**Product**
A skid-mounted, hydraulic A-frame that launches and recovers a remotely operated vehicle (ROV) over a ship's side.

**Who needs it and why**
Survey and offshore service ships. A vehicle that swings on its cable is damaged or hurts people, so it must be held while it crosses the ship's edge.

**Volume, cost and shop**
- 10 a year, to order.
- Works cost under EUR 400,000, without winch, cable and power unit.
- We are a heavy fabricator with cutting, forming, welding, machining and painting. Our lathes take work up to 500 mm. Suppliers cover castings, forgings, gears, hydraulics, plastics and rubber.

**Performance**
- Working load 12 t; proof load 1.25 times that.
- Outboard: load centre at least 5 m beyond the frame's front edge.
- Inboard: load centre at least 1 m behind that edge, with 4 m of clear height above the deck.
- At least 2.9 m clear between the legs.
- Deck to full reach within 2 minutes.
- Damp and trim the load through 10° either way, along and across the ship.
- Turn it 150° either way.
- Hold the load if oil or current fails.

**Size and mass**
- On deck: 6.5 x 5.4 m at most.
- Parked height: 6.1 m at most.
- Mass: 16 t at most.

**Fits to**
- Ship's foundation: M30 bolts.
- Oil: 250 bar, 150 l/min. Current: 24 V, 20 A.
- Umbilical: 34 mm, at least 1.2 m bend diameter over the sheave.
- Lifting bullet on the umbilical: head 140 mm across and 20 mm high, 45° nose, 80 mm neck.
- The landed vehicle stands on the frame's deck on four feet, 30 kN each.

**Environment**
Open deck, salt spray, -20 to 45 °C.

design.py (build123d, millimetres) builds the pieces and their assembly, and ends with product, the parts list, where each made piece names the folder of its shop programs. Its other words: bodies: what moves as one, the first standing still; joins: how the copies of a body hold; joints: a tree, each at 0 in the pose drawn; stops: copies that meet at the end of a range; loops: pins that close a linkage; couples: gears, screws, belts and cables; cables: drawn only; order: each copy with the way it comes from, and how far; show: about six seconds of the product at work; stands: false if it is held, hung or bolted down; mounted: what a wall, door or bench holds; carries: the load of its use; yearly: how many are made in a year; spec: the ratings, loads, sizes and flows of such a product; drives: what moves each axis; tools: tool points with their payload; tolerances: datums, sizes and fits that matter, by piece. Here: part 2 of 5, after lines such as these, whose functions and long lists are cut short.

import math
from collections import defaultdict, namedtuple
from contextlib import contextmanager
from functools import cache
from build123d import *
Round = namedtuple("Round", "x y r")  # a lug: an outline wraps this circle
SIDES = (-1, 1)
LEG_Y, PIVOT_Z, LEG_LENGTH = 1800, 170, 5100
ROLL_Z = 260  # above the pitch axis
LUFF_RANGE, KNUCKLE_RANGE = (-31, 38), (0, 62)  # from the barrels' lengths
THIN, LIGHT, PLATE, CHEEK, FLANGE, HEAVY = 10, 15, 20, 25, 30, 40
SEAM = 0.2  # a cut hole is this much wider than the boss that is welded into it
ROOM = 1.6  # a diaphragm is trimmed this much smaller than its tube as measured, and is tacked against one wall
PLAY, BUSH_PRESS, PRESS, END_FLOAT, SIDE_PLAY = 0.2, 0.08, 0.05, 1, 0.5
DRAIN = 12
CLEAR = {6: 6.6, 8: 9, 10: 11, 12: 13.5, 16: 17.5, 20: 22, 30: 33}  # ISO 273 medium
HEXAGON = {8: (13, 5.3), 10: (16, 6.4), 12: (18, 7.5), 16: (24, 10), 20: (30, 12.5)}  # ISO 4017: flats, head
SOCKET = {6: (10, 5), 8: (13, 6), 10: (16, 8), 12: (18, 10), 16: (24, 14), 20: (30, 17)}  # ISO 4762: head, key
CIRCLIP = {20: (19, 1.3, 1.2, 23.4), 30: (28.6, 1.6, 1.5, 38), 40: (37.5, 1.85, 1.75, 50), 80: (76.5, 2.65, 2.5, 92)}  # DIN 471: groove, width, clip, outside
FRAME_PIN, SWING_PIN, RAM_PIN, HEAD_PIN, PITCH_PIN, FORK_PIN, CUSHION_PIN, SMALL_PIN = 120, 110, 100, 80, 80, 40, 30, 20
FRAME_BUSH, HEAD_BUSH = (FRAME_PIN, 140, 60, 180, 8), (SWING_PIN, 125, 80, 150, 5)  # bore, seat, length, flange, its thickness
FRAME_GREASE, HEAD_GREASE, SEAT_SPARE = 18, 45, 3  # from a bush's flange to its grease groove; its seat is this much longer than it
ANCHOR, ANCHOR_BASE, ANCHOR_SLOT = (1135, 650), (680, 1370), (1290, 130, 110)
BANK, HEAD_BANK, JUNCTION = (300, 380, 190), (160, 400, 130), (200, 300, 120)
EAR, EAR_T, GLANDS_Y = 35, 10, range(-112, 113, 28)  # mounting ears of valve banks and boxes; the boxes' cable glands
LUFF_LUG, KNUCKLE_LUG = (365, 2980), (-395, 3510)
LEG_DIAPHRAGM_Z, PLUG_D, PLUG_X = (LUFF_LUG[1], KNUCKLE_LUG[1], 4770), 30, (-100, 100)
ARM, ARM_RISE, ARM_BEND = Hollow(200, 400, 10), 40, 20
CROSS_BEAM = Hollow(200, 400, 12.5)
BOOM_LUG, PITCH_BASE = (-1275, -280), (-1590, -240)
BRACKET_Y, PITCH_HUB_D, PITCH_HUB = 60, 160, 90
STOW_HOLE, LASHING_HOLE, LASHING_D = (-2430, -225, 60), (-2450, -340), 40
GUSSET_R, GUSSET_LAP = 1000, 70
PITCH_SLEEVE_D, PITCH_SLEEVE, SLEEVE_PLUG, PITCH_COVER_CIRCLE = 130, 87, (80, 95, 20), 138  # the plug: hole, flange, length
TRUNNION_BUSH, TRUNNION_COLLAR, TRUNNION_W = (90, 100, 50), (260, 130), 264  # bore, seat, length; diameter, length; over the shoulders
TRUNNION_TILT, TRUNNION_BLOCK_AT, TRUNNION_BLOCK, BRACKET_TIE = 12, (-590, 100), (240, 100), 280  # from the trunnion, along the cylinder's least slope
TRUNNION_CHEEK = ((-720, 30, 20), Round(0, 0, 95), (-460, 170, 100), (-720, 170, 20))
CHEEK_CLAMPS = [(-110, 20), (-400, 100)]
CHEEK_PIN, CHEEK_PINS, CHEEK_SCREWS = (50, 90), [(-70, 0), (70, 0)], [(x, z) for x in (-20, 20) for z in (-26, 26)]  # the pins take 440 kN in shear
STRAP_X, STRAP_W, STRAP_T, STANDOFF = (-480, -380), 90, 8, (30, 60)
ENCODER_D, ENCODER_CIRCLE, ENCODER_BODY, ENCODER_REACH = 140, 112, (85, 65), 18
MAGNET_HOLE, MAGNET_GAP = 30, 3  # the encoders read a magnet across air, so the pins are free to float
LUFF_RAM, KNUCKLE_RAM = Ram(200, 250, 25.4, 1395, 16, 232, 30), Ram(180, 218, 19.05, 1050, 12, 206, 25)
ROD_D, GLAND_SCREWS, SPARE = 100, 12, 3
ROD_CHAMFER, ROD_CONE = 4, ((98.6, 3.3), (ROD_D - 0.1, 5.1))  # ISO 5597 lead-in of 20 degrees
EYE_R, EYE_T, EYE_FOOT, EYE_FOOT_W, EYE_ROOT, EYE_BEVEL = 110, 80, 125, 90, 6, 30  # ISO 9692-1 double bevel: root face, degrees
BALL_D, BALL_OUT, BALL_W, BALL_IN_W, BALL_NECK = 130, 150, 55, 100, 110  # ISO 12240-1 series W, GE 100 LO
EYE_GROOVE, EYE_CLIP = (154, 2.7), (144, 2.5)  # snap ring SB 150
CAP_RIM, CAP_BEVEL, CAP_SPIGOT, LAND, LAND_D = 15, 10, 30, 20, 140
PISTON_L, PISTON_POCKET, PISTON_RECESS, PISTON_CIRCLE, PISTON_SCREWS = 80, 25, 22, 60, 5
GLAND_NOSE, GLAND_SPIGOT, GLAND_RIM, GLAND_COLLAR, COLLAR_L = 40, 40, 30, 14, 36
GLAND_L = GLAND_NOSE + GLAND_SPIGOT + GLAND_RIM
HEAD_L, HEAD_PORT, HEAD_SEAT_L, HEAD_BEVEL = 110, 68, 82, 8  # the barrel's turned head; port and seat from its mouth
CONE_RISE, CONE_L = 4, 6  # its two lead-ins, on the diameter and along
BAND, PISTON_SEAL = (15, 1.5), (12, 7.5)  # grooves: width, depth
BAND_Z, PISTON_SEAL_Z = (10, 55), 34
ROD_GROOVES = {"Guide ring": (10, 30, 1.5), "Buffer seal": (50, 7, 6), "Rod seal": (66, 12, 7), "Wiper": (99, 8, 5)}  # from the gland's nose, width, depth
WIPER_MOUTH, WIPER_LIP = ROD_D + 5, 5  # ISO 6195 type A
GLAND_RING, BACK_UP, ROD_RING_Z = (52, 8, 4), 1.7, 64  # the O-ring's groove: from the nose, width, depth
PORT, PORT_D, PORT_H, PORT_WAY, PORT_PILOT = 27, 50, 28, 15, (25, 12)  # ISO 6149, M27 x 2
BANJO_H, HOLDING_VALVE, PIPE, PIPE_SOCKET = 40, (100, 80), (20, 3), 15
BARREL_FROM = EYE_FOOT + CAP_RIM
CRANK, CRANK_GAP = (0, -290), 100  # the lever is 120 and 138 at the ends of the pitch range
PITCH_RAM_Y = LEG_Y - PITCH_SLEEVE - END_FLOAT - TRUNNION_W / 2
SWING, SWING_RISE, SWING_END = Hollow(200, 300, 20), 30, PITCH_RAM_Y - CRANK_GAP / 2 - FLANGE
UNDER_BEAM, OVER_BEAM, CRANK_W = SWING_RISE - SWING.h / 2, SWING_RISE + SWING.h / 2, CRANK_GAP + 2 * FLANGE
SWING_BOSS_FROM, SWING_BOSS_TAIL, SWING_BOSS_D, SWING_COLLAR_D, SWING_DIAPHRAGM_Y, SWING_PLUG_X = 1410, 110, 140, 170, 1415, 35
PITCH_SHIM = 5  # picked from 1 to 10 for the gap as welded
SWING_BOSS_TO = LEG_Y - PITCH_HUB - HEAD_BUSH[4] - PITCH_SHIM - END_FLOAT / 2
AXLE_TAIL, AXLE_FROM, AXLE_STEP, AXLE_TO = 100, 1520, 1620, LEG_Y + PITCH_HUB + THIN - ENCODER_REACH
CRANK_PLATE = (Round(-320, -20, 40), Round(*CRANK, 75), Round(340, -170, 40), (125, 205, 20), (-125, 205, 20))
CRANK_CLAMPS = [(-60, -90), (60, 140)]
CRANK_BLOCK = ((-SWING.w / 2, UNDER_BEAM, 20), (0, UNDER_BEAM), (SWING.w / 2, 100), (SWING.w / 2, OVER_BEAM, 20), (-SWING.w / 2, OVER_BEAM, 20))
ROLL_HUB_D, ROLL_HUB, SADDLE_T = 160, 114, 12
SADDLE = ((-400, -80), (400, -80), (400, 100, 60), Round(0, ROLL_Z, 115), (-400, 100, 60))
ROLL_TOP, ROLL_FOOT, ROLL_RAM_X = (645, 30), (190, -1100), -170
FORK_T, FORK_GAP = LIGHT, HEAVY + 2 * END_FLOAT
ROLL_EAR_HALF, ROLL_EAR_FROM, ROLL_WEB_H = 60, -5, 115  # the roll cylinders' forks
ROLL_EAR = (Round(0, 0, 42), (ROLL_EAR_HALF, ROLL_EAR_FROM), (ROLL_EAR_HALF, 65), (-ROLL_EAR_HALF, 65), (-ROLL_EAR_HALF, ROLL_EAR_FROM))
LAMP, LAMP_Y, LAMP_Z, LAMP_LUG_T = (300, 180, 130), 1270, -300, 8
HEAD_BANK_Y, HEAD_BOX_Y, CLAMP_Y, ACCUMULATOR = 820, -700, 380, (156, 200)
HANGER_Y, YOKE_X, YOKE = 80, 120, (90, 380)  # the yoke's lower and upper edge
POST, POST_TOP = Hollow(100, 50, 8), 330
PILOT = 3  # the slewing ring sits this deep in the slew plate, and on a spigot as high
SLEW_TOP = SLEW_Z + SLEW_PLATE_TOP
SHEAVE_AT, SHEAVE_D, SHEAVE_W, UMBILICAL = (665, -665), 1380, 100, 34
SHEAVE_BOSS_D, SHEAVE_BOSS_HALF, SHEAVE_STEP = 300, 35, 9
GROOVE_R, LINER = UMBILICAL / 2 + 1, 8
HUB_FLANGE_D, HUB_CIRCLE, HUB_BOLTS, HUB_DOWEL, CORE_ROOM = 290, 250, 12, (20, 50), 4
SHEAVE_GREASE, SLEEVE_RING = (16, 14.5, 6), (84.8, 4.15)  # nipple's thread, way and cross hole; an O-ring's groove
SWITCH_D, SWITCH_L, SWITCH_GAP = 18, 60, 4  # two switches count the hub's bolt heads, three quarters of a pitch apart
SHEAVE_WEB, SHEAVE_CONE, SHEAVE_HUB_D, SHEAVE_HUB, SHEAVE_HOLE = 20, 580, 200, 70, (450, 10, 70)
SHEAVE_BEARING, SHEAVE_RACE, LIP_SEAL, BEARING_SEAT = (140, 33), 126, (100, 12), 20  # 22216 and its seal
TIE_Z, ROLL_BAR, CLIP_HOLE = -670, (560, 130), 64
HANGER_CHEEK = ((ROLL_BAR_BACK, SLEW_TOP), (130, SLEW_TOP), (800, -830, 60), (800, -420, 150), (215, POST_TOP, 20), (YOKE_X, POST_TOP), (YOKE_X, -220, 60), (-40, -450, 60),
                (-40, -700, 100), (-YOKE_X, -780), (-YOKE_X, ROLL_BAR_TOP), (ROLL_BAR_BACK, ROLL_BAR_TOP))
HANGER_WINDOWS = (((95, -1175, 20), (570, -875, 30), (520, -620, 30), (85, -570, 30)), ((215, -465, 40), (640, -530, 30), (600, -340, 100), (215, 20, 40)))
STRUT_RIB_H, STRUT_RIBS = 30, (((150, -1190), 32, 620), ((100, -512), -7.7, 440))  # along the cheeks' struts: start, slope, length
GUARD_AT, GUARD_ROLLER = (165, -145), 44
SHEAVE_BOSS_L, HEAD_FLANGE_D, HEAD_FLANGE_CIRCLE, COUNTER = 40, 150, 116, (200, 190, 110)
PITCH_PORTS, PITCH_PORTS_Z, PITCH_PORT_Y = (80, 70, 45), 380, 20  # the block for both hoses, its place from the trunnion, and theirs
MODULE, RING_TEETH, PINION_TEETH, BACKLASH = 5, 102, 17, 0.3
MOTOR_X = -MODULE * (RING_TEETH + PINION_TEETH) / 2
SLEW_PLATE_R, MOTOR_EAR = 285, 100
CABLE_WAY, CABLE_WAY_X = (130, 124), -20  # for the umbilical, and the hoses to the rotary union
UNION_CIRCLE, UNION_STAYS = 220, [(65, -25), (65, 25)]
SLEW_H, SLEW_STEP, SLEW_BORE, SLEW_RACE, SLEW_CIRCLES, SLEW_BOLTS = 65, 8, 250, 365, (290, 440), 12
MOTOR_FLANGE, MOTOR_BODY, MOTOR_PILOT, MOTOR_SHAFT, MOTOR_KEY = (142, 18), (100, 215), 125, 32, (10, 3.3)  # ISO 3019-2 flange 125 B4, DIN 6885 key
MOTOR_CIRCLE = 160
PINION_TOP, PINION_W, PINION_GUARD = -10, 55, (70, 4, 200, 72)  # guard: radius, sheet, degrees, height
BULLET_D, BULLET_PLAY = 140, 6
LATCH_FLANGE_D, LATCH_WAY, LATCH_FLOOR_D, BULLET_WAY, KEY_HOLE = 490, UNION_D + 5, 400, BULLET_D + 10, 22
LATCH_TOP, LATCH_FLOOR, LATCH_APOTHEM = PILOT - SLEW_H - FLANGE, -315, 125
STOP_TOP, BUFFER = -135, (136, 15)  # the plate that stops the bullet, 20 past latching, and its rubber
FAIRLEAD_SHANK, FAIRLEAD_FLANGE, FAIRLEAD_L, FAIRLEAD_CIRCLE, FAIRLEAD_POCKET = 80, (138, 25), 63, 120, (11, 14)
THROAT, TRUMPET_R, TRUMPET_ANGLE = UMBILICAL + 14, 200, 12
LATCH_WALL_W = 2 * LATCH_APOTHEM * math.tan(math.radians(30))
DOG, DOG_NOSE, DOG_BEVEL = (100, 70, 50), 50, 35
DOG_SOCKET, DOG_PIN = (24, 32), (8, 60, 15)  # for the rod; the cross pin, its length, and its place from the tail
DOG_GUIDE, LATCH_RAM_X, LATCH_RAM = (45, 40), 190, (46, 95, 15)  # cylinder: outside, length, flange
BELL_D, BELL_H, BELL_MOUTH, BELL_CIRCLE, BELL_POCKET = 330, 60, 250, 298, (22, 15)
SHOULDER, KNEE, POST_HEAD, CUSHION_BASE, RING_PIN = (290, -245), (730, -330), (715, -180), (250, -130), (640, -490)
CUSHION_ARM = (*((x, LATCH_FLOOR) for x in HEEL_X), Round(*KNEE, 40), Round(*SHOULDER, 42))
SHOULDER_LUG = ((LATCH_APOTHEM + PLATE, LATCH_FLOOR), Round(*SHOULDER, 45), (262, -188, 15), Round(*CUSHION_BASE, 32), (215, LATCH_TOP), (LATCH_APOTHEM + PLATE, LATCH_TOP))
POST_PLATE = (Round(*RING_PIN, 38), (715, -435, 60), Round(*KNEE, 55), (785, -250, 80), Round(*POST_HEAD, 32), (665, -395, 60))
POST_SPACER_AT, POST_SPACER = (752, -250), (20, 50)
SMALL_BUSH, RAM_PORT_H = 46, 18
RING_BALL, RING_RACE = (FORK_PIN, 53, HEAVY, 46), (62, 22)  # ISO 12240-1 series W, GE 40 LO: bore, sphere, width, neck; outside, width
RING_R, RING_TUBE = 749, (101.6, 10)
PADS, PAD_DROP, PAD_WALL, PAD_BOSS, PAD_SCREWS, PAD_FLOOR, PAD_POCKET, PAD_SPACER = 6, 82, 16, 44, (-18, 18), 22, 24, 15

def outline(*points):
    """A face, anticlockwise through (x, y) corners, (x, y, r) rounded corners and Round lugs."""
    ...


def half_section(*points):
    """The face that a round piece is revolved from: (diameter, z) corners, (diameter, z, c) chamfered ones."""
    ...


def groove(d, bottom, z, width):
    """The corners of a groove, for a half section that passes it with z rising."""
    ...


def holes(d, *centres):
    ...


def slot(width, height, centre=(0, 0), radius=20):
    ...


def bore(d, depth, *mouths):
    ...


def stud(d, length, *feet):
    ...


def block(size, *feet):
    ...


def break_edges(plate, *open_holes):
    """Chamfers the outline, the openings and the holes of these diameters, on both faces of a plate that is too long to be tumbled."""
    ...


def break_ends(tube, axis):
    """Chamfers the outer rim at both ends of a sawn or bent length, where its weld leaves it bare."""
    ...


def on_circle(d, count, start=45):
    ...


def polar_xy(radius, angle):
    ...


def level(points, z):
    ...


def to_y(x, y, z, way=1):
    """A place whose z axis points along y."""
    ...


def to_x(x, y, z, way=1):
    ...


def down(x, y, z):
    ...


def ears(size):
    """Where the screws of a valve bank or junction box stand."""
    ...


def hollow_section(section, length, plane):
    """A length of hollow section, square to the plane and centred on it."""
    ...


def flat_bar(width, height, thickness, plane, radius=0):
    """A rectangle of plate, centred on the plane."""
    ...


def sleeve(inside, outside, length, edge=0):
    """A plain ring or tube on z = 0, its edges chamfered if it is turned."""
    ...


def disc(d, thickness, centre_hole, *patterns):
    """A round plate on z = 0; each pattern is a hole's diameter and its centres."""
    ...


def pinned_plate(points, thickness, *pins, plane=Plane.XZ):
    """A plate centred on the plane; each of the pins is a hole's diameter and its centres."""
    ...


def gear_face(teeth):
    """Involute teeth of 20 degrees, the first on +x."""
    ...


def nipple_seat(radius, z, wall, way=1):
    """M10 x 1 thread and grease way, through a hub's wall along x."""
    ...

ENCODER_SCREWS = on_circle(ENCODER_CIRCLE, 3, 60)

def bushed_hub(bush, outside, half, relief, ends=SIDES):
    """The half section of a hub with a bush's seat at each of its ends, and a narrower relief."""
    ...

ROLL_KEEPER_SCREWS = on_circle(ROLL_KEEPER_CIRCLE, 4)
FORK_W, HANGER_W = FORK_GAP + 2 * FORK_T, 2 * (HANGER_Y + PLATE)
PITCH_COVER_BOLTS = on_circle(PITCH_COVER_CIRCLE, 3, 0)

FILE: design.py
@cache
def make_pitch_hub():
    """Its nipple feeds the groove of the bush at its inner end."""
    with BuildPart() as part:
        revolve(bushed_hub(HEAD_BUSH, PITCH_HUB_D, PITCH_HUB, SWING_PIN + 4, ends=[-1]), Axis.Z)
        bore(8, 16, *level(PITCH_COVER_BOLTS, PITCH_HUB))
        nipple_seat(PITCH_HUB_D / 2, HEAD_GREASE - PITCH_HUB, (PITCH_HUB_D - HEAD_BUSH[1]) / 2)
    return part.part


@cache
def make_pitch_shim():
    return disc(HEAD_BUSH[3], PITCH_SHIM, SWING_PIN + 0.5)


@cache
def make_pitch_cover():
    return disc(PITCH_HUB_D + 10, THIN, MAGNET_HOLE, (CLEAR[8], PITCH_COVER_BOLTS), (6, ENCODER_SCREWS))


@cache
def make_blind_pitch_cover():
    return disc(PITCH_HUB_D + 10, THIN, 0, (CLEAR[8], PITCH_COVER_BOLTS))


@cache
def make_pitch_sleeve():
    """It seats the bush of the pitch cylinder's outer trunnion."""
    with BuildPart() as part:
        revolve(bushed_hub(TRUNNION_BUSH, PITCH_SLEEVE_D, PITCH_SLEEVE, SLEEVE_PLUG[0], ends=[-1]), Axis.Z)
    return part.part


BRACKET_FACE, CHEEK_FACE = LEG_Y - BRACKET_Y - PLATE, PITCH_RAM_Y - TRUNNION_W / 2 - END_FLOAT
TRUNNION_CHEEK_T = TRUNNION_BUSH[2]


@cache
def make_trunnion_block():
    """It stands on the bracket, and reaches over the pitch cylinder's rod to the cheek."""
    length, d, depth = BRACKET_FACE - CHEEK_FACE, CHEEK_PIN[0], CHEEK_PIN[1] - TRUNNION_CHEEK_T + 5
    with BuildPart() as part:
        block((*TRUNNION_BLOCK, length), Pos())
        bore(d, depth, *level(CHEEK_PINS, length))
        with Locations(*(down(x, y, length - depth) for x, y in CHEEK_PINS)):
            Cone(d / 2, 0, d / 2 / math.tan(math.radians(59)), align=(Align.CENTER, Align.CENTER, Align.MIN), mode=Mode.SUBTRACT)  # the drill's point
        bore(20, 35, *level(CHEEK_SCREWS, length))
    return part.part


@cache
def make_trunnion_cheek():
    """About the inner trunnion; y is up. It is screwed on in line with the sleeve, and the pins' holes are then drilled through it into the block."""
    x, y = TRUNNION_BLOCK_AT
    with BuildPart() as part:
        with BuildSketch():
            add(outline(*TRUNNION_CHEEK))
            holes(TRUNNION_BUSH[1], (0, 0))
            holes(CHEEK_PIN[0], *((x + a, y + b) for a, b in CHEEK_PINS))
            holes(CLEAR[20], *((x + a, y + b) for a, b in CHEEK_SCREWS))
            holes(CLEAR[8], *CHEEK_CLAMPS)
        extrude(amount=TRUNNION_CHEEK_T / 2, both=True)
        break_edges(part, TRUNNION_BUSH[1], CHEEK_PIN[0], CLEAR[8])
    return part.part


@cache
def make_bracket_tie():
    """It carries the trunnion block's moment across to the outer bracket."""
    return flat_bar(BRACKET_TIE, 2 * BRACKET_Y, HEAVY, Plane.XY)


@cache
def make_cross_beam():
    with BuildPart() as part:
        add(hollow_section(CROSS_BEAM, 2 * LEG_Y - ARM.w, Plane.XZ))
        break_ends(part, Axis.Y)
    return part.part


@cache
def make_corner_gusset():
    with BuildPart() as part:
        with BuildSketch():
            add(outline((-GUSSET_LAP, -GUSSET_LAP), (GUSSET_R, -GUSSET_LAP), (GUSSET_R, 0), (0, 0, GUSSET_R - 20), (0, GUSSET_R), (-GUSSET_LAP, GUSSET_R)))
        extrude(amount=THIN / 2, both=True)
        break_edges(part)
    return part.part


@cache
def make_strap_standoff():
    with BuildPart() as part:
        stud(*STANDOFF, Pos())
        bore(10, 20, Pos(0, 0, STANDOFF[1]))
    return part.part


@cache
def make_encoder_strap():
    with BuildPart() as part:
        with BuildSketch():
            with Locations((STRAP_X[0] / 2, 0)):
                SlotCenterToCenter(-STRAP_X[0], STRAP_W)
            Circle(ENCODER_D / 2 + 5)
            holes(MAGNET_HOLE, (0, 0))
            holes(6, *ENCODER_SCREWS)
            holes(CLEAR[10], *((x, 0) for x in STRAP_X))
        extrude(amount=STRAP_T)
        break_edges(part)
    return part.part


# ---- Main cylinders
def barrel_length(ram):
    """The tube with its head."""
    return CAP_SPIGOT + LAND + ram.stroke + PISTON_L + GLAND_NOSE + GLAND_SPIGOT


def port_places(ram):
    """Along the barrel: the ports, in the ring-shaped room at either end of the stroke."""
    return CAP_SPIGOT + LAND / 2, barrel_length(ram) - HEAD_PORT


def rod_length(ram, shut):
    """shut: from pin to pin at the lower end of the joint's range."""
    return round(shut - EYE_FOOT - (BARREL_FROM + CAP_SPIGOT + LAND + SPARE + PISTON_L - PISTON_POCKET))


def swung(point, angle):
    return Vector(point).rotate(Axis.Z, angle)


LUFF_SHUT = (swung(LUFF_LUG, LUFF_RANGE[0]) - Vector(ANCHOR[0], ANCHOR[1] - PIVOT_Z)).length
KNUCKLE_SHUT = (Vector(BOOM_LUG) - Vector(KNUCKLE_LUG[0], KNUCKLE_LUG[1] - LEG_LENGTH)).length
ROD_LENGTH = {LUFF_RAM: rod_length(LUFF_RAM, LUFF_SHUT), KNUCKLE_RAM: rod_length(KNUCKLE_RAM, KNUCKLE_SHUT)}


@cache
def make_barrel(ram):
    """Seamless tube, honed to H8."""
    with BuildPart() as part:
        add(sleeve(ram.bore, ram.outside, barrel_length(ram) - HEAD_L))
        break_ends(part, Axis.Z)
        bore(PORT_PILOT[0], (ram.outside - ram.bore) / 2 + 2, to_x(ram.outside / 2, 0, port_places(ram)[0]))
    return part.part


@cache
def make_barrel_head(ram):
    """The piston's seal passes the port untouched in the gland's wider seat, and the cone behind that closes it."""
    # Turned apart and butt-welded to the tube before honing, as the lathe takes 500
    seat, collar, cone = ram.bore + CONE_RISE, ram.outside + GLAND_COLLAR, HEAD_L - HEAD_SEAT_L
    with BuildPart() as part:
        revolve(half_section((ram.bore, 0, 0.5), (ram.bore + 8, 0), (ram.outside, HEAD_BEVEL, 1), (ram.outside, HEAD_L - COLLAR_L), (collar, HEAD_L - COLLAR_L, 1), (collar, HEAD_L, 1),
                             (seat + CONE_RISE, HEAD_L), (seat, HEAD_L - CONE_L), (seat, cone), (ram.bore, cone - CONE_L)), Axis.Z)
        bore(ram.screw, 2 * ram.screw, *level(on_circle(ram.circle, GLAND_SCREWS, 15), HEAD_L))
        bore(PORT_PILOT[0], (ram.outside - seat) / 2 + 2, to_x(ram.outside / 2, 0, HEAD_L - HEAD_PORT))
    return part.part


@cache
def make_cap(ram):
    spigot = ram.bore - PLAY
    with BuildPart() as part:
        revolve(half_section((0, -CAP_RIM), (ram.outside, -CAP_RIM, 3), (ram.outside, 0, CAP_BEVEL), (spigot, 0), (spigot, CAP_SPIGOT, 2), (LAND_D, CAP_SPIGOT),
                             (LAND_D, CAP_SPIGOT + LAND, 2), (0, CAP_SPIGOT + LAND)), Axis.Z)
    return part.part


@cache
def make_gland(ram):
    seat, way, rim, (ring_z, ring_w, ring_depth) = ram.bore + CONE_RISE, ROD_D + 1, GLAND_NOSE + GLAND_SPIGOT, GLAND_RING
    spigot, collar = seat - 0.1, ram.outside + GLAND_COLLAR
    seats = [corner for z, width, depth in ROD_GROOVES.values() for corner in groove(way, ROD_D + 2 * depth, z, width)]
    seats[-1] = (WIPER_MOUTH, seats[-1][1])
    with BuildPart() as part:
        revolve(half_section((way, 0, 1), (LAND_D, 0, 2), (LAND_D, GLAND_NOSE), (spigot, GLAND_NOSE, 2), *groove(spigot, seat - 2 * ring_depth, ring_z, ring_w), (spigot, rim),
                             (collar, rim, 0.5), (collar, GLAND_L, 1), (WIPER_MOUTH, GLAND_L, 1), *seats[::-1]), Axis.Z)
        bore(CLEAR[ram.screw], GLAND_RIM, *level(on_circle(ram.circle, GLAND_SCREWS, 15), GLAND_L))
    return part.part


@cache
def make_piston(ram):
    skirt, pocket, floor = ram.bore - 1, ROD_D, PISTON_L - PISTON_POCKET
    band = lambda z: groove(skirt, ram.bore - 2 * BAND[1], z, BAND[0])
    with BuildPart() as part:
        revolve(half_section((0, PISTON_RECESS), (pocket, PISTON_RECESS), (pocket, 0, 1), (skirt, 0, 1), *band(BAND_Z[0]),
                             *groove(skirt, ram.bore - 2 * PISTON_SEAL[1], PISTON_SEAL_Z, PISTON_SEAL[0]), *band(BAND_Z[1]), (skirt, PISTON_L, 1), (pocket, PISTON_L, 1),
                             *groove(pocket, pocket + 4.6, ROD_RING_Z, 4.15)[::-1], (pocket, floor), (0, floor)), Axis.Z)
        bore(CLEAR[20], floor, *level(on_circle(PISTON_CIRCLE, PISTON_SCREWS, 0), floor))
    return part.part


@cache
def make_rod(ram):
    """Ground bar, f8, hard chromed. The seals slide on over the cone at its piston's end."""
    length = ROD_LENGTH[ram]
    with BuildPart() as part:
        revolve(half_section((0, 0), (ROD_D - 2 * ROD_CHAMFER, 0), *ROD_CONE, (ROD_CONE[-1][0], length, ROD_CHAMFER), (0, length)), Axis.Z)
        bore(20, 42, *(down(x, y, 0) for x, y in on_circle(PISTON_CIRCLE, PISTON_SCREWS, 0)))
    return part.part


def eye_blank():
    return pinned_plate((Round(0, 0, EYE_R), (EYE_FOOT_W / 2, EYE_FOOT), (-EYE_FOOT_W / 2, EYE_FOOT)), EYE_T, (BALL_OUT - 12, (0, 0)), plane=Plane.XY)


@cache
def make_cylinder_eye():
    """Its foot is bevelled from both faces, and welded right through: 140 MPa when the holding valve opens."""
    rise = (EYE_T - EYE_ROOT) / 2 * math.tan(math.radians(EYE_BEVEL))
    with BuildPart() as part:
        add(eye_blank())
        with BuildSketch(Plane.YZ):
            add(outline((EYE_FOOT, EYE_ROOT / 2), (EYE_FOOT, EYE_T / 2), (EYE_FOOT - rise, EYE_T / 2)))
            mirror(about=Plane.XZ)
        extrude(amount=EYE_R, both=True, mode=Mode.SUBTRACT)
        bore(BALL_OUT - PRESS, (EYE_T + BALL_W) / 2, Pos(0, 0, EYE_T / 2))
        bore(*EYE_GROOVE, Pos(0, 0, BALL_W / 2 + EYE_GROOVE[1]))
    return part.part


@cache
def make_port_boss():
    pilot, depth = PORT_PILOT
    with BuildPart() as part:
        revolve(half_section((PORT_WAY, -depth), (pilot - PLAY, -depth, 1), (pilot - PLAY, 0), (PORT_D, 0, 1), (PORT_D, PORT_H, 1), (PORT_WAY, PORT_H)), Axis.Z)
        bore(PORT, 18, Pos(0, 0, PORT_H))
    return part.part


def pipe_ends(ram):
    low, high = port_places(ram)
    return low + HOLDING_VALVE[0] - PORT_D / 2 - PIPE_SOCKET, high - PORT_D + PIPE_SOCKET


@cache
def make_pipe(ram):
    low, high = pipe_ends(ram)
    return sleeve(PIPE[0] - 2 * PIPE[1], PIPE[0], high - low)


# ---- Swing beam
def rear_mount(y):
    """The place of a box on the back of the swing beam."""
    return to_x(SWING.w / 2, y, SWING_RISE)


@cache
def make_swing_beam():
    with BuildPart() as part:
        add(hollow_section(SWING, 2 * SWING_END, Plane.XZ))
        mounts = [Pos(0, 0, -SWING_RISE) * rear_mount(y) for y in (HEAD_BANK_Y, HEAD_BOX_Y)]
        bore(10, SWING.wall, *(mount * Pos(x, y) for mount, size in zip(mounts, (HEAD_BANK, JUNCTION)) for x, y in ears(size)))
        bore(PLUG_D, SWING.h, *(Pos(t * SWING_PLUG_X, s * (SWING_DIAPHRAGM_Y + PLATE / 2), SWING.h / 2) for s in SIDES for t in SIDES))  # plug welds
    return part.part


@cache
def make_swing_boss():
    """From the pitch cylinder's plane, z outward."""
    start, step, collar, end = (y - PITCH_RAM_Y for y in (SWING_BOSS_FROM, SWING_END - 10, SWING_END + CRANK_W, SWING_BOSS_TO))
    floor, seat = (y - 1 - PITCH_RAM_Y for y in (AXLE_FROM, AXLE_STEP))
    with BuildPart() as part:
        revolve(half_section((60, start), (SWING_BOSS_TAIL, start, 2), (SWING_BOSS_TAIL, step), (SWING_BOSS_D, step, 2), (SWING_BOSS_D, collar), (SWING_COLLAR_D, collar, 1),
                             (SWING_COLLAR_D, end, 1), (SWING_PIN, end, 1), (SWING_PIN, seat), (AXLE_TAIL, seat), (AXLE_TAIL, floor), (60, floor)), Axis.Z)
        bore(CLEAR[16], SWING_BOSS_D / 2, to_x(-SWING_BOSS_D / 2, 0, 0, -1))
    return part.part


@cache
def make_swing_diaphragm():
    with BuildPart() as part:
        with BuildSketch(Plane.XZ):
            with Locations((0, SWING_RISE - (ROOM - SEAM) / 2)):
                RectangleRounded(SWING.w - 2 * SWING.wall - ROOM, SWING.h - 2 * SWING.wall - ROOM, SWING.wall)
            holes(SWING_BOSS_TAIL + SEAM, (0, 0))
        extrude(amount=PLATE / 2, both=True)
    return part.part


@cache
def make_crank_plate():
    """About the pitch axis; y is up. The inner one closes the swing beam."""
    with BuildPart() as part:
        with BuildSketch():
            add(outline(*CRANK_PLATE))
            holes(SWING_BOSS_D + SEAM, (0, 0))
            holes(PITCH_PIN, CRANK)
            holes(LASHING_D, CRANK_PLATE[0][:2])
            holes(CLEAR[8], *CRANK_CLAMPS)
        extrude(amount=FLANGE / 2, both=True)
        break_edges(part, LASHING_D)
    return part.part


@cache
def make_crank_block():
    """It carries the swing beam's section on between the crank plates; the cylinder's rod passes its slanted side."""
    with BuildPart() as part:
        add(pinned_plate(CRANK_BLOCK, CRANK_GAP, (SWING_BOSS_D + SEAM, (0, 0))))
        bore(CLEAR[16], SWING.w / 2, to_x(-SWING.w / 2, 0, 0, -1))
    return part.part


@cache
def make_saddle_plate():
    with BuildPart() as part:
        with BuildSketch(Plane.YZ):
            add(outline(*SADDLE))
            holes(ROLL_HUB_D, (0, ROLL_Z))
        extrude(amount=SADDLE_T / 2, both=True)
        break_edges(part)
    return part.part


@cache
def make_roll_hub():
    """One bore seats both bushes, and the room between them holds the grease."""
    outside, seat = ROLL_HUB_D - PLAY, HEAD_BUSH[1]
    with BuildPart() as part:
        revolve(half_section((seat, -ROLL_HUB, 1), (outside, -ROLL_HUB, 1), (outside, ROLL_HUB, 1), (seat, ROLL_HUB, 1)), Axis.Z)
        nipple_seat(outside / 2, 0, (outside - seat) / 2, -1)
    return part.part


ROLL_FORK_FRONT = ROLL_RAM_X - FORK_W / 2 - 5


@cache
def make_roll_ear():
    return pinned_plate(ROLL_EAR, FORK_T, (FORK_PIN, (0, 0)), plane=Plane.YZ)


@cache
def make_top_roll_web():
    return flat_bar(-SWING.w / 2 - ROLL_FORK_FRONT, ROLL_WEB_H, PLATE, Plane.XZ)


@cache
def make_foot_roll_web():
    return flat_bar(-YOKE_X - ROLL_FORK_FRONT, ROLL_BAR[1], PLATE, Plane.XZ)


@cache
def make_lamp_lug():
    with BuildPart() as part:
        with BuildSketch(Plane.XZ):
            add(outline(Round(0, LAMP_Z + 25, 55), (65, UNDER_BEAM), (-65, UNDER_BEAM)))
            holes(CLEAR[12], (0, LAMP_Z + 25))
        extrude(amount=LAMP_LUG_T / 2, both=True)
    return part.part


# ---- Hanger and sheave
@cache
def make_roll_bar():
    with BuildPart() as part:
        with BuildSketch(Plane.YZ):
            RectangleRounded(*ROLL_BAR, 10)
            holes(CLIP_HOLE, *((s * ROLL_FOOT[0], 0) for s in SIDES))  # the pins' circlips go through
        extrude(amount=HEAVY)
        break_edges(part)
    return part.part


@cache
def make_hanger_post():
    length = POST_TOP - SLEW_TOP
    with BuildPart() as part:
        add(hollow_section(POST, length, Plane.XY))
        break_ends(part, Axis.Z)
        bore(DRAIN, POST.wall, to_x(-POST.w / 2, 0, DRAIN - length / 2, -1))
    return part.part


@cache
def make_post_cap():
    return flat_bar(POST.w, POST.h, POST.wall, Plane.XY, 2 * POST.wall)


def strut_rib(length):
    """It stands on y = 0, with sniped ends."""
    return pinned_plate(((0, 0), (length, 0), (length, 8), (length - 45, STRUT_RIB_H), (45, STRUT_RIB_H), (0, 8)), LIGHT, plane=Plane.XY)


@cache
def make_long_strut_rib():
    return strut_rib(STRUT_RIBS[0][2])


@cache
def make_short_strut_rib():
    return strut_rib(STRUT_RIBS[1][2])


SWITCHES = [Vector(SHEAVE_AT) + Vector(polar_xy(HUB_CIRCLE / 2, s * 135 / HUB_BOLTS - 90)) for s in SIDES]


@cache
def make_hanger_cheek():
    with BuildPart() as part:
        with BuildSketch(Plane.XZ):
            add(outline(*HANGER_CHEEK))
            add([outline(*window) for window in HANGER_WINDOWS], mode=Mode.SUBTRACT)
            holes(HEAD_FLANGE_D + SEAM, SHEAVE_AT)
            holes(SMALL_PIN, GUARD_AT)
            holes(SWITCH_D, *SWITCHES)
        extrude(amount=PLATE / 2, both=True)
        break_edges(part)
    return part.part


@cache
def make_hanger_yoke():
    """About the roll axis; y is up."""
    with BuildPart() as part:
        with BuildSketch():
            add(outline(*((a * HANGER_Y, z - ROLL_Z) for a, z in ((-1, YOKE[0]), (1, YOKE[0]), (1, YOKE[1]), (-1, YOKE[1])))))
            holes(SWING_PIN, (0, 0))
            holes(10, *ROLL_KEEPER_SCREWS)
        extrude(amount=HEAVY)
    return part.part


@cache
def make_hanger_tie():
    return flat_bar(POST.w + 2 * LIGHT, 2 * HANGER_Y, LIGHT, Plane.XY)


MOTOR_BOLTS = on_circle(MOTOR_CIRCLE, 4)


SLEW_SEAT = (SLEW_BORE - 4, SLEW_RACE - 0.5)


def slew_plate_blank():
    with BuildPart() as part:
        with BuildSketch(Plane.XY.offset(-PILOT)):
            add(outline(Round(0, 0, SLEW_PLATE_R), Round(MOTOR_X, 0, MOTOR_EAR)))
            slot(*CABLE_WAY, (CABLE_WAY_X, 0))
            holes(CLEAR[8], *UNION_STAYS)
            holes(MOTOR_PILOT, (MOTOR_X, 0))
            holes(12, *((MOTOR_X + x, y) for x, y in MOTOR_BOLTS))
            holes(16, *on_circle(SLEW_CIRCLES[0], SLEW_BOLTS, 15))
        extrude(amount=FLANGE)
        break_edges(part)
    return part.part


@cache
def make_slew_plate():
    """The ring's seat and the motor's pilot are cut in one set-up after welding, which fixes the gears' distance."""
    with BuildPart() as part:
        add(slew_plate_blank())
        with BuildSketch():
            Circle(SLEW_SEAT[1] / 2)
            holes(SLEW_SEAT[0], (0, 0))
        extrude(amount=-PILOT, mode=Mode.SUBTRACT)
    return part.part


@cache
def make_pinion_guard():
    radius, thickness, wrap, height = PINION_GUARD
    with BuildPart() as part:
        revolve(half_section((2 * radius, 0), (2 * (radius + thickness), 0), (2 * (radius + thickness), height), (2 * radius, height)), Axis.Z, wrap)
    return part.part


GROOVE_AT = SHEAVE_AT[0] - UMBILICAL / 2 + GROOVE_R
HUB_BOLTS_AT, HUB_DOWELS_AT = on_circle(HUB_CIRCLE, HUB_BOLTS, 0), on_circle(HUB_CIRCLE, 4, 45)


def sheave_groove(lining):
    """The cable's groove, or the wider one round its lining."""
    mouth = SHEAVE_W / 2 - 16 + lining
    return outline(Round(GROOVE_AT, 0, GROOVE_R + lining), (SHEAVE_D / 2 + 10, -mouth), (SHEAVE_D / 2 + 10, mouth))


@cache
def sheave_casting():
    # No lathe here swings it: the cable runs in a liner, and the hub is clocked true to that in a cored bore, then dowelled
    tip, half, web, rim = SHEAVE_D / 2, SHEAVE_W / 2, SHEAVE_WEB / 2, GROOVE_AT - GROOVE_R - LINER - 13
    side = [((SHEAVE_HUB_D + CORE_ROOM) / 2, SHEAVE_BOSS_HALF), (SHEAVE_BOSS_D / 2, SHEAVE_BOSS_HALF), (SHEAVE_CONE / 2 - 6, web + 1 + SHEAVE_STEP), (SHEAVE_CONE / 2, web + 1, 6),
            (rim, web, 12), (rim + 12, 28, 12), (tip - 14, half), (tip, half)]
    with BuildPart() as part:
        with BuildSketch(Plane.XZ):
            add(outline(*((p[0], -p[1], *p[2:]) for p in side), *side[::-1]))
            add(sheave_groove(LINER), mode=Mode.SUBTRACT)
        revolve(axis=Axis.Z)
        bore(SHEAVE_HOLE[2], SHEAVE_W, Pos(*polar_xy(*SHEAVE_HOLE[:2]), half))  # for a lashing
    return part.part


@cache
def make_sheave():
    with BuildPart() as part:
        add(sheave_casting())
        bore(16, 32, *level(HUB_BOLTS_AT, SHEAVE_BOSS_HALF))
        bore(HUB_DOWEL[0], 2 * SHEAVE_BOSS_HALF, *level(HUB_DOWELS_AT, SHEAVE_BOSS_HALF))
    return part.part


HUB_FLANGE_TOP = SHEAVE_BOSS_HALF + PLATE

@cache
def make_sheave_hub():
    seat = SHEAVE_BEARING[0] - PRESS
    flange = [(SHEAVE_HUB_D, SHEAVE_BOSS_HALF), (HUB_FLANGE_D, SHEAVE_BOSS_HALF, 1), (HUB_FLANGE_D, HUB_FLANGE_TOP, 1), (SHEAVE_HUB_D, HUB_FLANGE_TOP)]
    with BuildPart() as part:
        revolve(half_section((seat, -SHEAVE_HUB, 1), (SHEAVE_HUB_D, -SHEAVE_HUB, 2), *flange, (SHEAVE_HUB_D, SHEAVE_HUB, 2), (seat, SHEAVE_HUB, 1),
                             (seat, BEARING_SEAT), (seat - 12, BEARING_SEAT), (seat - 12, -BEARING_SEAT), (seat, -BEARING_SEAT)), Axis.Z)
        bore(CLEAR[16], PLATE, *level(HUB_BOLTS_AT, HUB_FLANGE_TOP))
        bore(HUB_DOWEL[0], PLATE, *level(HUB_DOWELS_AT, HUB_FLANGE_TOP))
    return part.part


def grooved_sleeve(inside, outside, length, edge, floor, width):
    """The half section of a sleeve with a groove in the middle of its bore."""
    way = groove(inside, floor, (length - width) / 2, width)
    return half_section((inside, 0, edge), (outside, 0, edge), (outside, length, edge), (inside, length, edge), *way[::-1])


@cache
def make_bearing_spacer():
    outside = LIP_SEAL[0] - 4
    with BuildPart() as part:
        revolve(grooved_sleeve(HEAD_PIN + 0.5, outside, 2 * BEARING_SEAT, 0.5, HEAD_PIN + 6, 10), Axis.Z)
        bore(SHEAVE_GREASE[2], outside / 2, to_x(outside / 2, 0, BEARING_SEAT))
    return part.part


SEAL_SLEEVE_L = HANGER_Y - BEARING_SEAT - SHEAVE_BEARING[1] - 0.5


@cache
def make_seal_sleeve():
    """An O-ring seals it to the shaft and keeps it from turning with the lip seal."""
    with BuildPart() as part:
        revolve(grooved_sleeve(HEAD_PIN + 0.1, LIP_SEAL[0], SEAL_SLEEVE_L, 1, *SLEEVE_RING), Axis.Z)
    return part.part


@cache
def make_guard_roller():
    return sleeve(SMALL_PIN + 0.5, GUARD_ROLLER, 2 * (HANGER_Y - SIDE_PLAY), 1)


# ---- Slew drive, latch and cushion
@cache
def make_pinion():
    with BuildPart() as part:
        with BuildSketch() as teeth:
            add(gear_face(PINION_TEETH))
            fillet([v for v in teeth.vertices() if Vector(v).length < MODULE * (PINION_TEETH / 2 - 1.2)], 0.52 * MODULE)
            holes(MOTOR_SHAFT, (0, 0))
            Rectangle(MOTOR_SHAFT / 2 + MOTOR_KEY[1], MOTOR_KEY[0], align=(Align.MIN, Align.CENTER), mode=Mode.SUBTRACT)
        extrude(amount=PINION_W)
        with Locations(Pos(0, 0, PINION_W), down(0, 0, 0)):
            CounterSinkHole(MOTOR_SHAFT / 2, MOTOR_SHAFT / 2 + 1, 2, 90)
    return part.part


@cache
def make_pinion_washer():
    return disc(46, 5, CLEAR[8])


LATCH_SPIGOT = SLEW_RACE + 0.5


@cache
def make_latch_flange():
    """Faced after welding, round a spigot for the gear ring. A key reaches the inner ring's screws through three holes as it turns."""
    with BuildPart() as part:
        add(disc(LATCH_FLANGE_D, FLANGE, LATCH_WAY, (CLEAR[16], on_circle(SLEW_CIRCLES[1], SLEW_BOLTS, 15)), (8, on_circle(UNION_CIRCLE, 4)), (KEY_HOLE, on_circle(SLEW_CIRCLES[0], 3, 60))))
        with BuildSketch(Plane.XY.offset(FLANGE)):
            Circle(LATCH_FLANGE_D / 2)
            holes(LATCH_SPIGOT, (0, 0))
        extrude(amount=-PILOT, mode=Mode.SUBTRACT)
    return part.part


@cache
def make_latch_floor():
    with BuildPart() as part:
        add(disc(LATCH_FLOOR_D, HEAVY, BULLET_WAY))
        bore(10, 22, *(down(x, y, 0) for x, y in on_circle(BELL_CIRCLE, 6, 30)))
    return part.part


def latch_wall(top, window=False):
    with BuildPart() as part:
        with BuildSketch(Plane.YZ):
            add(outline((-LATCH_WALL_W / 2, LATCH_FLOOR), (LATCH_WALL_W / 2, LATCH_FLOOR), (LATCH_WALL_W / 2, top), (-LATCH_WALL_W / 2, top)))
            if window:
                with Locations((0, LATCH_FLOOR)):
                    Rectangle(DOG[1] + 2 * END_FLOAT, DOG[2] + END_FLOAT, align=(Align.CENTER, Align.MIN), mode=Mode.SUBTRACT)
        extrude(amount=PLATE)
    return part.part


@cache
def make_arm_wall():
    return latch_wall(LATCH_TOP)


@cache
def make_dog_wall():
    """Above it a spanner reaches the union's outlets."""
    return latch_wall(STOP_TOP, window=True)


FAIRLEAD_SCREWS = on_circle(FAIRLEAD_CIRCLE, 3, 0)


def latch_deck(thickness, way, threads=()):
    """A six-sided plate between the walls, on z = 0."""
    with BuildPart() as part:
        with BuildSketch():
            RegularPolygon(LATCH_APOTHEM - SEAM / 2, 6, major_radius=False, rotation=30)
            holes(way, (0, 0))
            if threads:
                holes(6, *threads)
        extrude(amount=thickness)
    return part.part


@cache
def make_dog_roof():
    """It keeps the dogs from cocking as the bullet rises, and takes the side load from the bullet's head."""
    return latch_deck(PLATE, BULLET_D + BULLET_PLAY)


@cache
def make_stop_plate():
    return latch_deck(CHEEK, FAIRLEAD_SHANK + 2 * SEAM, FAIRLEAD_SCREWS)


@cache
def make_bullet_buffer():
    return disc(*BUFFER, FAIRLEAD_SHANK + 1, (CLEAR[10], FAIRLEAD_SCREWS))


TRUMPET_TOP = (THROAT, FAIRLEAD_L - 2)
TRUMPET_FOOT = (THROAT + 2 * TRUMPET_R * (1 - math.cos(math.radians(TRUMPET_ANGLE))), TRUMPET_TOP[1] - TRUMPET_R * math.sin(math.radians(TRUMPET_ANGLE)))


@cache
def make_fairlead():
    """A wear part. Its trumpet keeps the umbilical off union and dogs to 11 degrees of lead, and the cone below seats the bullet's nose."""
    flange, thickness = FAIRLEAD_FLANGE
    corners = [TRUMPET_FOOT, (TRUMPET_FOOT[0] + 2 * TRUMPET_FOOT[1], 0), (flange - 2, 0), (flange, 1), (flange, thickness), (FAIRLEAD_SHANK, thickness),
               (FAIRLEAD_SHANK, FAIRLEAD_L - 1), (FAIRLEAD_SHANK - 2, FAIRLEAD_L), (THROAT + 4, FAIRLEAD_L), TRUMPET_TOP]
    points, screws = [(d / 2, z) for d, z in corners], [down(x, y, 0) for x, y in FAIRLEAD_SCREWS]
    with BuildPart() as part:
        with BuildSketch(Plane.XZ):
            with BuildLine():
                Polyline(*points)
                TangentArc(points[-1], points[0], tangent=(0, -1))
            make_face()
        revolve(axis=Axis.Z)
        bore(CLEAR[6], thickness, *screws)
        bore(*FAIRLEAD_POCKET, *screws)
    return part.part


@cache
def make_dog_guide():
    with BuildPart() as part:
        block((*DOG_GUIDE, DOG[2]), Pos())
        bore(12, 24, to_x(DOG_GUIDE[0] / 2, 0, DOG[2] / 2))
    return part.part


@cache
def make_latch_dog():
    """The bullet pushes past the bevel, and its shoulder then lies on the flat top. It slides between floor and roof, and leaves the rod unbent."""
    with BuildPart() as part:
        with BuildSketch(Plane.XZ):
            add(outline((DOG_BEVEL, 0), (DOG[0], 0), (DOG[0], DOG[2]), (0, DOG[2]), (0, DOG_BEVEL)))
        extrude(amount=DOG[1] / 2, both=True)
        bore(*DOG_SOCKET, to_x(DOG[0], 0, DOG[2] / 2))
        bore(DOG_PIN[0], DOG[1], to_y(DOG[0] - DOG_PIN[2], DOG[1] / 2, DOG[2] / 2))
    return part.part


@cache
def make_bell_mouth():
    screws = [down(x, y, 0) for x, y in on_circle(BELL_CIRCLE, 6, 30)]
    with BuildPart() as part:
        revolve(half_section((BELL_MOUTH, 0), (BELL_D, 0, 3), (BELL_D, BELL_H, 1), (BULLET_D + BULLET_PLAY, BELL_H, 1), (BULLET_D + BULLET_PLAY, BELL_H - 10)), Axis.Z)
        bore(CLEAR[10], BELL_H, *screws)
        bore(*BELL_POCKET, *screws)
    return part.part


@cache
def make_shoulder_lug():
    return pinned_plate(SHOULDER_LUG, FORK_T, (FORK_PIN, SHOULDER), (CUSHION_PIN, CUSHION_BASE))


@cache
def make_cushion_arm():
    return pinned_plate(CUSHION_ARM, HEAVY, (SMALL_BUSH, SHOULDER, KNEE))


@cache
def make_post_plate():
    return pinned_plate(POST_PLATE, FORK_T, (FORK_PIN, RING_PIN, KNEE), (CUSHION_PIN, POST_HEAD))


@cache
def make_post_spacer():
    return flat_bar(FORK_GAP, POST_SPACER[1], POST_SPACER[0], Plane.YZ)


@cache
def make_ring_lug():
    """From the middle of the ring."""
    eye = (RING_PIN[0], 0)
    return pinned_plate((Round(*eye, 50), (RING_R - 38, -40), (RING_R - 38, 40)), CHEEK, (RING_TUBE[0] + 2 * SEAM, (RING_R, 0)), (RING_RACE[0] - PRESS, eye))


def under_ring(angle, z):
    return Rot(0, 0, angle) * down(RING_R, 0, z)


@cache
def make_ring_arc():
    with BuildPart() as part:
        with BuildSketch(Plane.XZ):
            with Locations((RING_R, 0)):
                Circle(RING_TUBE[0] / 2)
                Circle(RING_TUBE[0] / 2 - RING_TUBE[1], mode=Mode.SUBTRACT)
        revolve(axis=Axis.Z, revolution_arc=120)
        bore(10, RING_TUBE[1] + 3, *(under_ring(pad + turn, -RING_TUBE[0] / 2 - 1) for pad in (30, 90) for turn in PAD_SCREWS))
    return part.part


PAD_ARC = 360 / PADS - 0.4
PAD_SEAT = -RING_TUBE[0] / 2 - PAD_FLOOR


@cache
def make_ring_pad():
    """A hollow fender that hugs the ring's tube, with a boss at each of its two screws."""
    radius = RING_TUBE[0] / 2
    screws = [PAD_ARC / 2 + turn for turn in PAD_SCREWS]
    with BuildPart() as part:
        with BuildSketch(Plane.XZ):
            with Locations((RING_R, -PAD_DROP)):
                Circle(radius)
            with Locations((RING_R, 0)):
                SlotCenterToCenter(2 * PAD_DROP, 2 * (radius - PAD_WALL), rotation=90, mode=Mode.SUBTRACT)
        revolve(axis=Axis.Z, revolution_arc=PAD_ARC)
        stud(PAD_BOSS, PAD_DROP, *(under_ring(turn, 12 - radius) for turn in screws))
        with BuildSketch(Plane.XZ.rotated((0, 0, -1))):
            with Locations((RING_R, 0)):
                Circle(radius)
        revolve(axis=Axis.Z, revolution_arc=PAD_ARC + 2, mode=Mode.SUBTRACT)
        bore(PAD_SPACER - 0.5, PAD_FLOOR + 3, *(under_ring(turn, PAD_SEAT) for turn in screws))
        bore(PAD_POCKET, PAD_DROP + radius + PAD_SEAT + 1, *(under_ring(turn, -PAD_DROP - radius - 1) for turn in screws))
    return part.part


# ---- Bought parts
@cache
def make_bolt(d, length):
    flats, head = HEXAGON[d]
    with BuildPart() as part:
        with BuildSketch():
            RegularPolygon(flats / 2, 6, major_radius=False)
        extrude(amount=head)
        stud(d, length, down(0, 0, 0))
    return part.part


@cache
def make_screw(d, length, sunk=False):
    head, key = SOCKET[d]
    top = 0 if sunk else d
    corners = [(d, -0.62 * d), (2.24 * d, 0)] if sunk else [(d, 0), (head, 0), (head, d, d / 10)]
    with BuildPart() as part:
        revolve(half_section((0, -length), (d, -length, 0.6), *corners, (0, top)), Axis.Z)
        with BuildSketch(Plane.XY.offset(top)):
            RegularPolygon((key - 2 * sunk) / 2, 6, major_radius=False)
        extrude(amount=-0.45 * d, mode=Mode.SUBTRACT)
    return part.part


@cache
def make_ring(inside, outside, length):
    """A washer, seal, wear band or bearing ring."""
    return sleeve(inside, outside, length)


@cache
def make_o_ring(inside, cord):
    with BuildPart() as part:
        Torus((inside + cord) / 2, cord / 2)
    return part.part


@cache
def make_circlip(inside, outside, thickness):
    with BuildPart() as part:
        revolve(half_section((inside, 0), (outside, 0), (outside, thickness), (inside, thickness)), Axis.Z, 335)
    return part.part


def make_pin_clip(d):
    return make_circlip(CIRCLIP[d][0], CIRCLIP[d][3], CIRCLIP[d][2])


@cache
def make_grease_nipple():
    with BuildPart() as part:
        revolve(half_section((0, -6), (10, -6), (10, 0), (5, 0), (5, 9), (6.5, 10), (6.5, 13, 1), (0, 13)), Axis.Z)
        with BuildSketch():
            RegularPolygon(5.5, 6, major_radius=False)
        extrude(amount=5)
    return part.part


@cache
def make_button_nipple():
    with BuildPart() as part:
        revolve(half_section((0, -8), (SHEAVE_GREASE[0], -8), (SHEAVE_GREASE[0], 0), (10, 0), (10, 10), (16, 10), (16, 13, 1), (0, 13)), Axis.Z)
        with BuildSketch():
            RegularPolygon(9.5, 6, major_radius=False)
        extrude(amount=6)
    return part.part


@cache
def make_dowel(d, length):
    with BuildPart() as part:
        revolve(half_section((0, 0), (d, 0, 2), (d, length, 2), (0, length)), Axis.Z)
    return part.part


@cache
def make_wiper():
    """Its lip stands out of the gland."""
    (_, width, depth), lip = ROD_GROOVES["Wiper"], ROD_D - 1.3
    heel, top = width - 0.2, width + WIPER_LIP
    with BuildPart() as part:
        revolve(half_section((lip, 0), (ROD_D + 2 * depth, 0), (ROD_D + 2 * depth, heel), (WIPER_MOUTH - 0.4, heel), (ROD_D + 2, top), (lip, top)), Axis.Z)
    return part.part


@cache
def make_groove_liner():
    with BuildPart() as part:
        with BuildSketch(Plane.XZ):
            add(sheave_groove(LINER))
            add(sheave_groove(0), mode=Mode.SUBTRACT)
            Rectangle(SHEAVE_D - LINER, SHEAVE_W, mode=Mode.INTERSECT)
        revolve(axis=Axis.Z)
    return part.part


@cache
def make_eye_ball(pin, sphere, width, neck):
    with BuildPart() as part:
        Sphere(sphere / 2)
        Cylinder(sphere, width, mode=Mode.INTERSECT)
        Cylinder(neck / 2, width)
        Cylinder(pin / 2, width, mode=Mode.SUBTRACT)
    return part.part


@cache
def make_outer_race(outside, width, sphere):
    with BuildPart() as part:
        Cylinder(outside / 2, width)
        Sphere(sphere / 2 + 0.1, mode=Mode.SUBTRACT)
    return part.part


@cache
def make_roller_ring():
    """The inner ring of a spherical roller bearing, with its rollers as one."""
    with BuildPart() as part:
        Sphere(SHEAVE_RACE / 2)
        Cylinder(SHEAVE_RACE, SHEAVE_BEARING[1], mode=Mode.INTERSECT)
        Cylinder(HEAD_PIN / 2, SHEAVE_BEARING[1], mode=Mode.SUBTRACT)
    return part.part


def banjo_body(length, width):
    """A block on a port boss; its pipe leaves along -x."""
    pipe = to_x(PORT_D / 2 - length, 0, BANJO_H / 2, -1)
    with BuildPart() as part:
        with BuildSketch():
            with Locations(((PORT_D - length) / 2, 0)):
                RectangleRounded(length, width, 6)
        extrude(amount=BANJO_H)
        bore(PORT + 0.5, BANJO_H, Pos(0, 0, BANJO_H))
        bore(PIPE[0], PIPE_SOCKET, pipe)
        if width > PORT_D:
            stud(28, 30, *(to_y(-40, s * width / 2, BANJO_H / 2, s) for s in SIDES))  # the two cartridges
        else:
            bore(PIPE[0] - 2 * PIPE[1], length - PORT_D / 2, pipe)
    return part.part


@cache
def make_holding_valve():
    return banjo_body(*HOLDING_VALVE)


@cache
def make_banjo_elbow():
    return banjo_body(1.5 * PORT_D, PORT_D)


@cache
def make_banjo_bolt():
    with BuildPart() as part:
        with BuildSketch():
            RegularPolygon(18, 6, major_radius=False)
        extrude(amount=12)
        stud(PORT, BANJO_H + 15, down(0, 0, 0))
        bore(PORT_WAY, BANJO_H + 5, down(0, 0, -BANJO_H - 15))
        bore(12, PORT, to_x(PORT / 2, 0, -BANJO_H / 2))
    return part.part


def ram_eye(ram, width, z):
    stud(2 * ram.eye, width, to_y(0, -width / 2, z))
    bore(ram.pin, width, to_y(0, width / 2, z))


def ram_port(ram, end, height=0):
    """The place of a bought cylinder's port; end: 0 at the base, 1 at the gland."""
    return Pos(ram.outside / 2 + RAM_PORT_H + height, 0, (ram.eye + 50, ram.barrel - 25)[end])


@cache
def make_ram_barrel(ram):
    """The fixed part of a bought cylinder, along z from its base pin."""
    start = ram.eye + 25
    with BuildPart() as part:
        revolve(half_section((0, start), (ram.outside, start, 4), (ram.outside, ram.barrel, 3), (ram.rod + 0.4, ram.barrel), (ram.rod + 0.4, start + 15), (0, start + 15)), Axis.Z)
        block((1.4 * ram.eye, ram.base_width - 4, start), Pos())
        stud(0.4 * ram.outside, RAM_PORT_H + 8, *(ram_port(ram, end, -RAM_PORT_H - 8) * to_x(0, 0, 0) for end in (0, 1)))
        ram_eye(ram, ram.base_width, 0)
    return part.part


@cache
def make_trunnion_barrel(ram):
    """The fixed part of a bought cylinder, along z from its trunnions. A pipe leads from the port block to the cap."""
    crown, pipe, floor = ram.outside / 2, ram.outside / 2 + PIPE[0] / 2 + 2, 30 - ram.back
    journal, reach = TRUNNION_BUSH[0] - PLAY, TRUNNION_W / 2 + TRUNNION_BUSH[2]
    trunnion = half_section((0, 0), (journal + 20, 0), (journal + 20, TRUNNION_W / 2), (journal, TRUNNION_W / 2), (journal, reach, 3), (0, reach))
    with BuildPart() as part:
        revolve(half_section((0, -ram.back), (ram.outside, -ram.back, 15), (ram.outside, ram.front, 10), (0, ram.front)), Axis.Z)
        Cylinder(TRUNNION_COLLAR[0] / 2, TRUNNION_COLLAR[1])
        for s in SIDES:
            revolve(to_y(0, 0, 0, s) * trunnion, Axis.Y)
        block(PITCH_PORTS, to_x(crown - 10, 0, PITCH_PORTS_Z))
        stud(PIPE[0], PITCH_PORTS_Z - floor - 20, Pos(pipe, 0, floor + 20))
        stud(40, 35, to_x(crown - 10, 0, floor + 20))
        bore(ram.rod + 0.4, ram.front - floor, Pos(0, 0, ram.front))
    return part.part


@cache
def make_trunnion_bush():
    inside, seat, length = TRUNNION_BUSH
    return sleeve(inside, seat + BUSH_PRESS, length, 1)


@cache
def make_ram_rod(ram):
    """Its moving part, from the rod's pin back along -z."""
    with BuildPart() as part:
        stud(ram.rod, ram.rod_length, down(0, 0, 0))
        ram_eye(ram, ram.tip_width, 0)
    return part.part


def eared_box(size):
    with BuildSketch() as ground:
        RectangleRounded(size[0], size[1] + 2 * EAR, 8)
        holes(CLEAR[10], *ears(size))
    return ground.sketch


@cache
def make_valve_bank(size, sections):
    pitch = size[1] / (sections + 2)
    with BuildPart() as part:
        extrude(eared_box(size), EAR_T)
        block((0.6 * size[0], size[1], size[2]), Pos())
        coils = [to_x(s * 0.3 * size[0], (k - (sections - 1) / 2) * pitch, 0.6 * size[2], s) for k in range(sections) for s in SIDES]
        stud(45, 0.2 * size[0], *coils)
        if size == HEAD_BANK:
            bore(PORT, 20, *(to_y(0, s * size[1] / 2, ACCUMULATOR_Z, s) for s in SIDES))
        else:  # the coil of the pitch section's relief valve
            stud(45, 0.2 * size[0], to_x(-0.3 * size[0], pitch, 0.3 * size[2], -1))
    return part.part


ACCUMULATOR_Z = ACCUMULATOR[0] / 2 + 20


@cache
def make_accumulator():
    d, length = ACCUMULATOR
    with BuildPart() as part:
        stud(d, length, Pos(0, 0, 30))
        fillet(part.edges(), 0.4 * d)
        stud(41, 32, Pos())
        stud(PORT, 16, down(0, 0, 0))
        stud(24, 20, Pos(0, 0, length + 28))
    return part.part


@cache
def make_junction_box():
    with BuildPart() as part:
        extrude(eared_box(JUNCTION), EAR_T)
        with BuildSketch():
            RectangleRounded(JUNCTION[0] - 10, JUNCTION[1] - 10, 10)
        extrude(amount=JUNCTION[2] - 15)
        with BuildSketch(Plane.XY.offset(JUNCTION[2] - 15)):
            RectangleRounded(JUNCTION[0], JUNCTION[1] - 4, 14)
        extrude(amount=15)
        stud(24, 20, *(to_x(s * (JUNCTION[0] / 2 - 5), y, JUNCTION[2] / 2, s) for y in GLANDS_Y for s in SIDES))
    return part.part


COUPLING_TAIL = (30, 20)  # ISO 8434-1 20S, M30 x 2


@cache
def make_bulkhead_fitting(socket=False):
    with BuildPart() as part:
        revolve(half_section((0, -CHEEK), (36, -CHEEK), (36, 0), (44, 0), (44, 50 if socket else 70, 3), (0, 50 if socket else 70)), Axis.Z)
        with BuildSketch():
            RegularPolygon(25, 6, major_radius=False)
        extrude(amount=16)
        if socket:
            bore(30, 20, Pos(0, 0, 50))
        else:
            stud(*COUPLING_TAIL, down(0, 0, -CHEEK))
            bore(16, 70 + CHEEK + COUPLING_TAIL[1], Pos(0, 0, 70))
    return part.part


@cache
def make_encoder():
    with BuildPart() as part:
        with BuildSketch():
            Circle(ENCODER_D / 2)
            holes(CLEAR[6], *ENCODER_SCREWS)
            holes(26, *PITCH_COVER_BOLTS)
        extrude(amount=8)
        revolve(half_section((0, 8), (ENCODER_BODY[0], 8), (ENCODER_BODY[0], ENCODER_BODY[1], 8), (0, ENCODER_BODY[1])), Axis.Z)
        stud(18, 20, to_x(ENCODER_BODY[0] / 2 - 2, 0, 40))  # plug
    return part.part


@cache
def make_encoder_magnet(reach):
    """A hexagon stud on the pin's end, with the magnet in its tip. It is tightened before the cover goes on."""
    with BuildPart() as part:
        with BuildSketch():
            RegularPolygon(8.5, 6, major_radius=False)
        extrude(amount=reach - MAGNET_GAP)
        stud(12, 16, down(0, 0, 0))
    return part.part


SWITCH_TIP = HUB_FLANGE_TOP + HEXAGON[16][1] + SWITCH_GAP - HANGER_Y - PLATE


@cache
def make_proximity_switch():
    """Its lock nut stands on z = 0."""
    with BuildPart() as part:
        stud(SWITCH_D, SWITCH_L, Pos(0, 0, SWITCH_TIP))
        stud(12, 10, Pos(0, 0, SWITCH_TIP + SWITCH_L))  # plug
        with BuildSketch():
            RegularPolygon(12, 6, major_radius=False)
        extrude(amount=4)
    return part.part


@cache
def make_floodlight():
    length, width, height = LAMP
    with BuildPart() as part:
        with BuildSketch(Plane.XY.offset(-height / 2)):
            RectangleRounded(length, width, 15)
        extrude(amount=height)
        with BuildSketch(Plane.XY.offset(-height / 2)):
            RectangleRounded(length + 30, width + 30, 20)
            RectangleRounded(length - 30, width - 30, 10, mode=Mode.SUBTRACT)
        extrude(amount=-18)
        with Locations(*(Pos(x, 0, height / 2) for x in (-125, -100, -75, 75, 100, 125))):
            Box(12, width - 40, 30, mode=Mode.SUBTRACT)  # cooling fins
        bore(12, 20, *(to_y(0, s * width / 2, 25, s) for s in SIDES))
    return part.part


@cache
def make_length_counter():
    screws = on_circle(HEAD_FLANGE_CIRCLE, 4)
    with BuildPart() as part:
        with BuildSketch():
            RectangleRounded(*COUNTER[:2], 15)
            holes(CLEAR[10], *screws)
        extrude(amount=COUNTER[2])
        chamfer(part.faces().sort_by(Axis.Z)[-1].outer_wire().edges(), 6)
        bore(18, COUNTER[2] - THIN, *level(screws, COUNTER[2]))
    return part.part


def slew_race(way):
    """The corners of the raceway, z rising; way is -1 on the inner ring and 1 on the outer."""
    d, mid = SLEW_RACE + way * 0.6, -SLEW_H / 2
    return [(d, mid - 12), (d + 24, mid), (d, mid + 12)]


@cache
def make_slew_inner_ring():
    race, bolts = slew_race(-1), [down(x, y, SLEW_STEP - SLEW_H) for x, y in on_circle(SLEW_CIRCLES[0], SLEW_BOLTS, 15)]
    with BuildPart() as part:
        revolve(half_section((SLEW_BORE, SLEW_STEP - SLEW_H), (race[0][0], SLEW_STEP - SLEW_H), *race, (race[0][0], 0), (SLEW_BORE, 0)), Axis.Z)
        bore(CLEAR[16], SLEW_H, *bolts)
        bore(26, 17, *bolts)
    return part.part


@cache
def make_slew_gear_ring():
    race = slew_race(1)
    with BuildPart() as part:
        with BuildSketch(Plane.XY.offset(-SLEW_H)):
            add(gear_face(RING_TEETH))
        extrude(amount=SLEW_H - SLEW_STEP)
        revolve(half_section((0, -SLEW_H), (race[0][0], -SLEW_H), *race, (race[0][0], 0), (0, 0)), Axis.Z, mode=Mode.SUBTRACT)
        bore(16, 32, *(down(x, y, -SLEW_H) for x, y in on_circle(SLEW_CIRCLES[1], SLEW_BOLTS, 15)))
    return part.part
